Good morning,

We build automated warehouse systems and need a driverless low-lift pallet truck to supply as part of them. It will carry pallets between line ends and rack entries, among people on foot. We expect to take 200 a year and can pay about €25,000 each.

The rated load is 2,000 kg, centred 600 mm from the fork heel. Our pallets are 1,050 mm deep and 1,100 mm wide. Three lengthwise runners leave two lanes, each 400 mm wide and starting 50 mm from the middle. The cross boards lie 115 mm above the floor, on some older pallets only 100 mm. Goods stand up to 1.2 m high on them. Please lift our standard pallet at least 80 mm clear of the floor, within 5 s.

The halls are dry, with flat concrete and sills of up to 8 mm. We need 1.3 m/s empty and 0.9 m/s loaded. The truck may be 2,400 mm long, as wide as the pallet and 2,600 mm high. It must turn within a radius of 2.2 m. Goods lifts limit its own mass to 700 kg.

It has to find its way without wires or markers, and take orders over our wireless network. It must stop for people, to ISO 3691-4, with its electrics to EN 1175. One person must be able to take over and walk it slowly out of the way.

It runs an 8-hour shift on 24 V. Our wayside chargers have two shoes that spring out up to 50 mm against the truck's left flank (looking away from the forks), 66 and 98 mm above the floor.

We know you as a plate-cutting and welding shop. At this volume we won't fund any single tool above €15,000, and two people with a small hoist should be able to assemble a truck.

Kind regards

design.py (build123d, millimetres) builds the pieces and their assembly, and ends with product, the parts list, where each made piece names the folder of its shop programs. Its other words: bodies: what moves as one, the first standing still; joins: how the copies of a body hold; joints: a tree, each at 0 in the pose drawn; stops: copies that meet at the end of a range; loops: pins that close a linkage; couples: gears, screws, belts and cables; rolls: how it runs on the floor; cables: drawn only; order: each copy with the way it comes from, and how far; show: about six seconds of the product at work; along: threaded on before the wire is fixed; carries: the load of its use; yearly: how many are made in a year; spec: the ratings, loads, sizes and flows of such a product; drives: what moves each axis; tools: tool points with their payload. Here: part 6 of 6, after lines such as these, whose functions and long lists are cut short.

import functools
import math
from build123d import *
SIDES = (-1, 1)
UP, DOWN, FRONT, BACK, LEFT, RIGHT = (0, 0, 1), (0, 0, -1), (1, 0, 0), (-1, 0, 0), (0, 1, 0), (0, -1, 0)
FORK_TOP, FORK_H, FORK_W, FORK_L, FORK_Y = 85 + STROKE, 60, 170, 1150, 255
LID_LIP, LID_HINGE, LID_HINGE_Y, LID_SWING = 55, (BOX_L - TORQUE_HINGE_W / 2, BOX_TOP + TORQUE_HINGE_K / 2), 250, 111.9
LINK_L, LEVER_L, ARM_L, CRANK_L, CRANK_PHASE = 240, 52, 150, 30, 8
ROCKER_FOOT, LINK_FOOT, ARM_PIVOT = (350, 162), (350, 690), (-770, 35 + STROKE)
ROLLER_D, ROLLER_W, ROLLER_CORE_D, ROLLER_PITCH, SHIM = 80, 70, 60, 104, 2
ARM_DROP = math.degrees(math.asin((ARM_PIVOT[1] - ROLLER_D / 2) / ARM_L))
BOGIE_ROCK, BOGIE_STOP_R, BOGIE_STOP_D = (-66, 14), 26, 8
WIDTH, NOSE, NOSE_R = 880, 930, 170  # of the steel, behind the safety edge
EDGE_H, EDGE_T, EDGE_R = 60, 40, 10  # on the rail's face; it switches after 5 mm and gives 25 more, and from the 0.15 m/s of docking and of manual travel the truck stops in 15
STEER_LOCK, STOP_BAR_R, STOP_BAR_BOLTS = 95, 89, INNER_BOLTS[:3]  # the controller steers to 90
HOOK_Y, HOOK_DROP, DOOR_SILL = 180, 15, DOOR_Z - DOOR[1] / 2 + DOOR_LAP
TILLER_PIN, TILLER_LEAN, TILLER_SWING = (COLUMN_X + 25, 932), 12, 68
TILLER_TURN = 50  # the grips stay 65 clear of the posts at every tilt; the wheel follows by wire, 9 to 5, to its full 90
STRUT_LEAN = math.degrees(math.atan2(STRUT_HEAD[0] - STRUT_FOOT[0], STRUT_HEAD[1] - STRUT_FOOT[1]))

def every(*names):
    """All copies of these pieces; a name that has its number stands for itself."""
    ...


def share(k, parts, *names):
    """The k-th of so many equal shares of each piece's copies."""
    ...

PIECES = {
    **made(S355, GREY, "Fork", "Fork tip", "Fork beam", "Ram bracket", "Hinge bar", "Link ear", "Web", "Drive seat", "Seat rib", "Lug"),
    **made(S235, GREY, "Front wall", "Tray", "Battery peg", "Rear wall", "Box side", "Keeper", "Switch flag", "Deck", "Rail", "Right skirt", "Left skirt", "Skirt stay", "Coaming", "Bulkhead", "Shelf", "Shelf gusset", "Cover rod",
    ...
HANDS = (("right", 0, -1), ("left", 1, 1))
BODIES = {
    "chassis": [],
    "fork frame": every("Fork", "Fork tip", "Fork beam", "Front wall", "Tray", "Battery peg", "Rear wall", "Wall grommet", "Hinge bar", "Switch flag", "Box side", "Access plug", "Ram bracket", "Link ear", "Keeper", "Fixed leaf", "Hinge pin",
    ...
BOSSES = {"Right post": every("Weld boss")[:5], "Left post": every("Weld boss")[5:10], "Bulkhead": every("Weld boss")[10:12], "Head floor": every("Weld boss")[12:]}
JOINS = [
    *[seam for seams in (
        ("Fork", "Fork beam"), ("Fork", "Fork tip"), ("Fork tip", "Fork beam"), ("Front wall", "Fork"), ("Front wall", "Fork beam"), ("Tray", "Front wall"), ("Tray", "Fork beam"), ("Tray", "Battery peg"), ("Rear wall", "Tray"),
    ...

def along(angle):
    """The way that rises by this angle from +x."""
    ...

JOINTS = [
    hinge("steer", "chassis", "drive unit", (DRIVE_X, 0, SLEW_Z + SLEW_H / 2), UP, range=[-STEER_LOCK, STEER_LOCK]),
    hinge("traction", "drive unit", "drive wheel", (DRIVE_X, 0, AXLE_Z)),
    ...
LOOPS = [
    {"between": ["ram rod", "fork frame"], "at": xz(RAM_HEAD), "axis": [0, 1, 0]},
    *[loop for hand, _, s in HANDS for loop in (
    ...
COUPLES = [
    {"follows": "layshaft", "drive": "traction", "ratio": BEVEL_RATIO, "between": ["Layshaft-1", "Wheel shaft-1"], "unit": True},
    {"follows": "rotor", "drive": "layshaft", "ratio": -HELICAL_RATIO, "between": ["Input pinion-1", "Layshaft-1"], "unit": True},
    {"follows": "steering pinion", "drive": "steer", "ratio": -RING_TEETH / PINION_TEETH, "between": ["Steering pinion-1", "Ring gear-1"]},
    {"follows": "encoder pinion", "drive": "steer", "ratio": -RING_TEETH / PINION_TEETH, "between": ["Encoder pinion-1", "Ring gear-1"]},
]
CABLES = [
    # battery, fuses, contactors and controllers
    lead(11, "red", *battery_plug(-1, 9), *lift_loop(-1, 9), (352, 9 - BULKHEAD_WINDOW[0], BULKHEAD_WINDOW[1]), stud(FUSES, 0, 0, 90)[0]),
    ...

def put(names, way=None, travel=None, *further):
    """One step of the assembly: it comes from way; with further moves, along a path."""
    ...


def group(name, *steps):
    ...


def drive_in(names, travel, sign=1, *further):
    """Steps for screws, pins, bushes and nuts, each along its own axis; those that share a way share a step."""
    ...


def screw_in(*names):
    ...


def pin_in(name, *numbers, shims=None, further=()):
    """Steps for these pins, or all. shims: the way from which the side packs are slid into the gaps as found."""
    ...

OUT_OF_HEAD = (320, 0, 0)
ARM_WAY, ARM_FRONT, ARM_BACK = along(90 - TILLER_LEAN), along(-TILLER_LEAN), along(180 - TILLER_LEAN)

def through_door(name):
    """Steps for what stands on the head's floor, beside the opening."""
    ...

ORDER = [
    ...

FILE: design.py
    put("@column", UP, 30), *screw_in("Column screw"), put("Friction spring", UP, 55), put("Friction pad", UP, 20),
    group("upper shell", put("Upper shell"), put("Thumb button", ARM_BACK, 35), put("Thumb button nut", ARM_FRONT, 45)),

    group("tiller arm", put("Tiller arm"), put(["Tiller cheek-1", "Grip-1"], RIGHT, 20), put(["Tiller cheek-2", "Grip-2"], LEFT, 20), put(["Strut rod", "Strut tube"], along(270 - STRUT_LEAN), 170),
          put("Strut spacer", ARM_WAY, 115), *pin_in("Strut pin"), put("@upper shell", ARM_BACK, 50), put(["Throttle", "Throttle shaft"], ARM_FRONT, 50),
          put("Lower shell", ARM_FRONT, 50), put("Shell screw", ARM_FRONT, 90), *drive_in("Wing", 40), put("Belly pad", ARM_WAY, 30), *screw_in("Wing screw", "Pad screw")),
    group("tiller", put("Spindle"), put("Stop disc", DOWN, 90), put("Tiller lug", UP, 20), put(share(1, 2, "Column inner ring", "Column outer ring"), DOWN, 80), *drive_in("Tiller bush", 25, -1),
          put("Tilt switch", UP, 20), *screw_in("Tilt switch screw"), put("@tiller arm", ARM_WAY, 90), *pin_in("Tiller pin"), *pin_in("Tiller stop pin")),
    put("@tiller", UP, 90), put("Spindle clip", DOWN, 35), put(["Tiller sensor", "Tiller sensor hub"], DOWN, 17, (80, 0, 0)), *screw_in("Tiller sensor screw"), *drive_in("Hub screw-2", 60),
    group("head frame", put("Head frame"), put("Door nut", BACK, 10)),
    group("head", put("Hood"), put("Lidar neck", UP, 20), put("Lidar plate", UP, 20), put("Head back", BACK, 20), put("Head floor", DOWN, 20), put("@head frame", FRONT, 20), put(BOSSES["Head floor"], DOWN, 20), put("Standoff", DOWN, 20),
          *drive_in(["Status lamp", "Aerial"], 25), *drive_in(["Lamp nut", "Aerial nut"], 120, 1, OUT_OF_HEAD), *through_door("Gland"), put("Lidar", UP, 20), *screw_in("Lidar screw")),
    put("@head", UP, 30), *through_door("Head screw"),
    put("Converter", UP, 100, (320, 0, 0)), put(["Computer", "Network switch"], UP, 60, (320, 0, 0)), *screw_in("Computer screw"), put("Safety board", UP, 60, (320, 0, 0)), *drive_in("Board screw", 60, 1, OUT_OF_HEAD),
    group("door", put("Head door"), put("Door hook", BACK, 20), *drive_in(["Turn lamp", "Turn lamp nut"], 20)),
    put("@door", UP, HOOK_DROP + 2, (40, 0, 0)), *screw_in("Door screw"),
    *drive_in("Yoke", 30), *screw_in("Yoke screw"), put(["Projector-1", "Projector-2"], FRONT, 80), put(["Projector-3", "Camera"], DOWN, 90), *screw_in("Pivot screw"),
    put("Screen bracket", DOWN, 20), *screw_in("Bracket screw"), put(["Screen", "Screen glass"], FRONT, 30), *screw_in("Screen screw"), *drive_in("Start button", 35),
    group("bumper", put("Bumper pan"), put("Bumper post", UP, 20), put("Apron", FRONT, 430), put("Scanner", UP, 110), *screw_in("Scanner screw")),
    put("@bumper", DOWN, 30, (450, 0, 0)), put("Tread plate", UP, 60, (350, 0, 0)), *screw_in("Bumper screw"), put("Safety edge", FRONT, 600), put("Charging block", LEFT, 20), *screw_in("Charger screw"),
    put("Battery", UP, 600),
    group("lid", put("Lid"), put("Lid nut", DOWN, 10), put(["Lock barrel", "Lock plug"], UP, 30), put("Lock nut", DOWN, 30), put("Lock cam", DOWN, 10), put(["Fixed leaf", "Lid leaf", "Hinge pin"], UP, 20), *screw_in("Lid screw")),
    put("@lid", RIGHT, 15, (0, 0, 80)), *screw_in("Hinge screw"),
    put("Cover", FRONT, 260), put("Cover washer", FRONT, 40), *screw_in("Cover screw"),
    put("Pallet", BACK, 1100), put("Cartons", UP, 50),
]


def lower_to(depth):
    """The forks sink, and the bogies stay flat on the floor as their arms fold."""
    rock = round(math.degrees(math.asin((ARM_PIVOT[1] - ROLLER_D / 2 - depth) / ARM_L)) - ARM_DROP, 1)
    return {"move": {"lift": -depth, "right bogie": rock, "left bogie": rock}, "seconds": 0.25, "steady": True}


product = {
    "name": "Driverless low-lift pallet truck, 2000 kg",
    "yearly": 200,
    "pieces": PIECES,
    "bodies": BODIES,
    "joins": JOINS,
    "joints": JOINTS,
    "loops": LOOPS,
    "couples": COUPLES,
    "stops": [
        *[{"joint": "steer", "at": s * STEER_LOCK, "between": ["Steering stop-1", f"Lug-{k + 1}"]} for _, k, s in HANDS],
        *[{"joint": "tiller tilt", "at": at, "between": ["Tiller cheek-1", "Tiller stop pin-1"]} for at in (0, TILLER_SWING)],
        *[{"joint": "tiller turn", "at": s * TILLER_TURN, "between": ["Stop disc-1", "Column stop-1"]} for s in SIDES],
        *[{"joint": f"{hand} bogie", "at": at, "between": [f"Bogie plate-{2 * k + 1}", f"Bogie stop-{2 * k + 1}"]} for hand, k, _ in HANDS for at in BOGIE_ROCK],
        {"joint": "lid", "at": 0, "between": ["Lid-1", "Box side-1"]}, {"joint": "lid", "at": LID_SWING, "between": ["Lid-1", "Right post-1"]},
    ],
    "drives": [
        {"joint": "traction", "by": ["Stator-1", "Rotor-1"], "rated": 115, "peak": 300, "speed": 690, "brake": True},  # 4.8 N m x 26 x 0.93; 1.5 m/s
        {"joint": "steer", "by": ["Steering motor-1", "Steering shaft-1"], "rated": 200, "peak": 400, "speed": 69},  # 1.27 N m x 50 x 88 / 17, held to the reducer's rating
        {"joint": "lift", "by": ["Ram barrel-1", "Ram rod-1"], "rated": 28000, "peak": 33000, "speed": 35, "brake": True},  # bore 55 at 120 and 140 bar, 5 l/min; the check valve holds
    ],
    "tools": [{"on": "Fork-1", "at": [-600, 0, FORK_TOP], "payload_kg": 2000}],
    "rolls": {"along": FRONT, "driven_by": "traction",
              "wheels": [["traction", "Drive tyre-1"], *[[f"roller {k}", f"Load roller-{k}"] for k in range(1, 5)], *[[f"{hand} castor wheel", f"Castor wheel-{k + 1}"] for hand, k, _ in HANDS]]},
    "carries": [{"on": every("Fork"), "newtons": 19600}],
    "cables": CABLES,
    "order": ORDER,
    "show": [
        {"move": {"traction": -360}, "seconds": 1.5},
        *[lower_to(depth) for depth in (15, 30, 50, 70, 90, 70, 50, 30, 15, 0)],
        {"move": {"steer": 90, "tiller tilt": 45, "tiller turn": TILLER_TURN}, "seconds": 1},
        {"move": {"steer": 0, "tiller tilt": 0, "tiller turn": 0}, "seconds": 1},
        {"move": {"traction": 0}, "seconds": 1.5},
    ],
    "spec": {
        "grams": 600000,
        "size": [NOSE + EDGE_T + FORK_L, None, None], "volts": 24, "run_hours": 8,
        "loads": [{"in": "Ram barrel-1", "bar": 140}],  # the relief valve's setting
    },
}
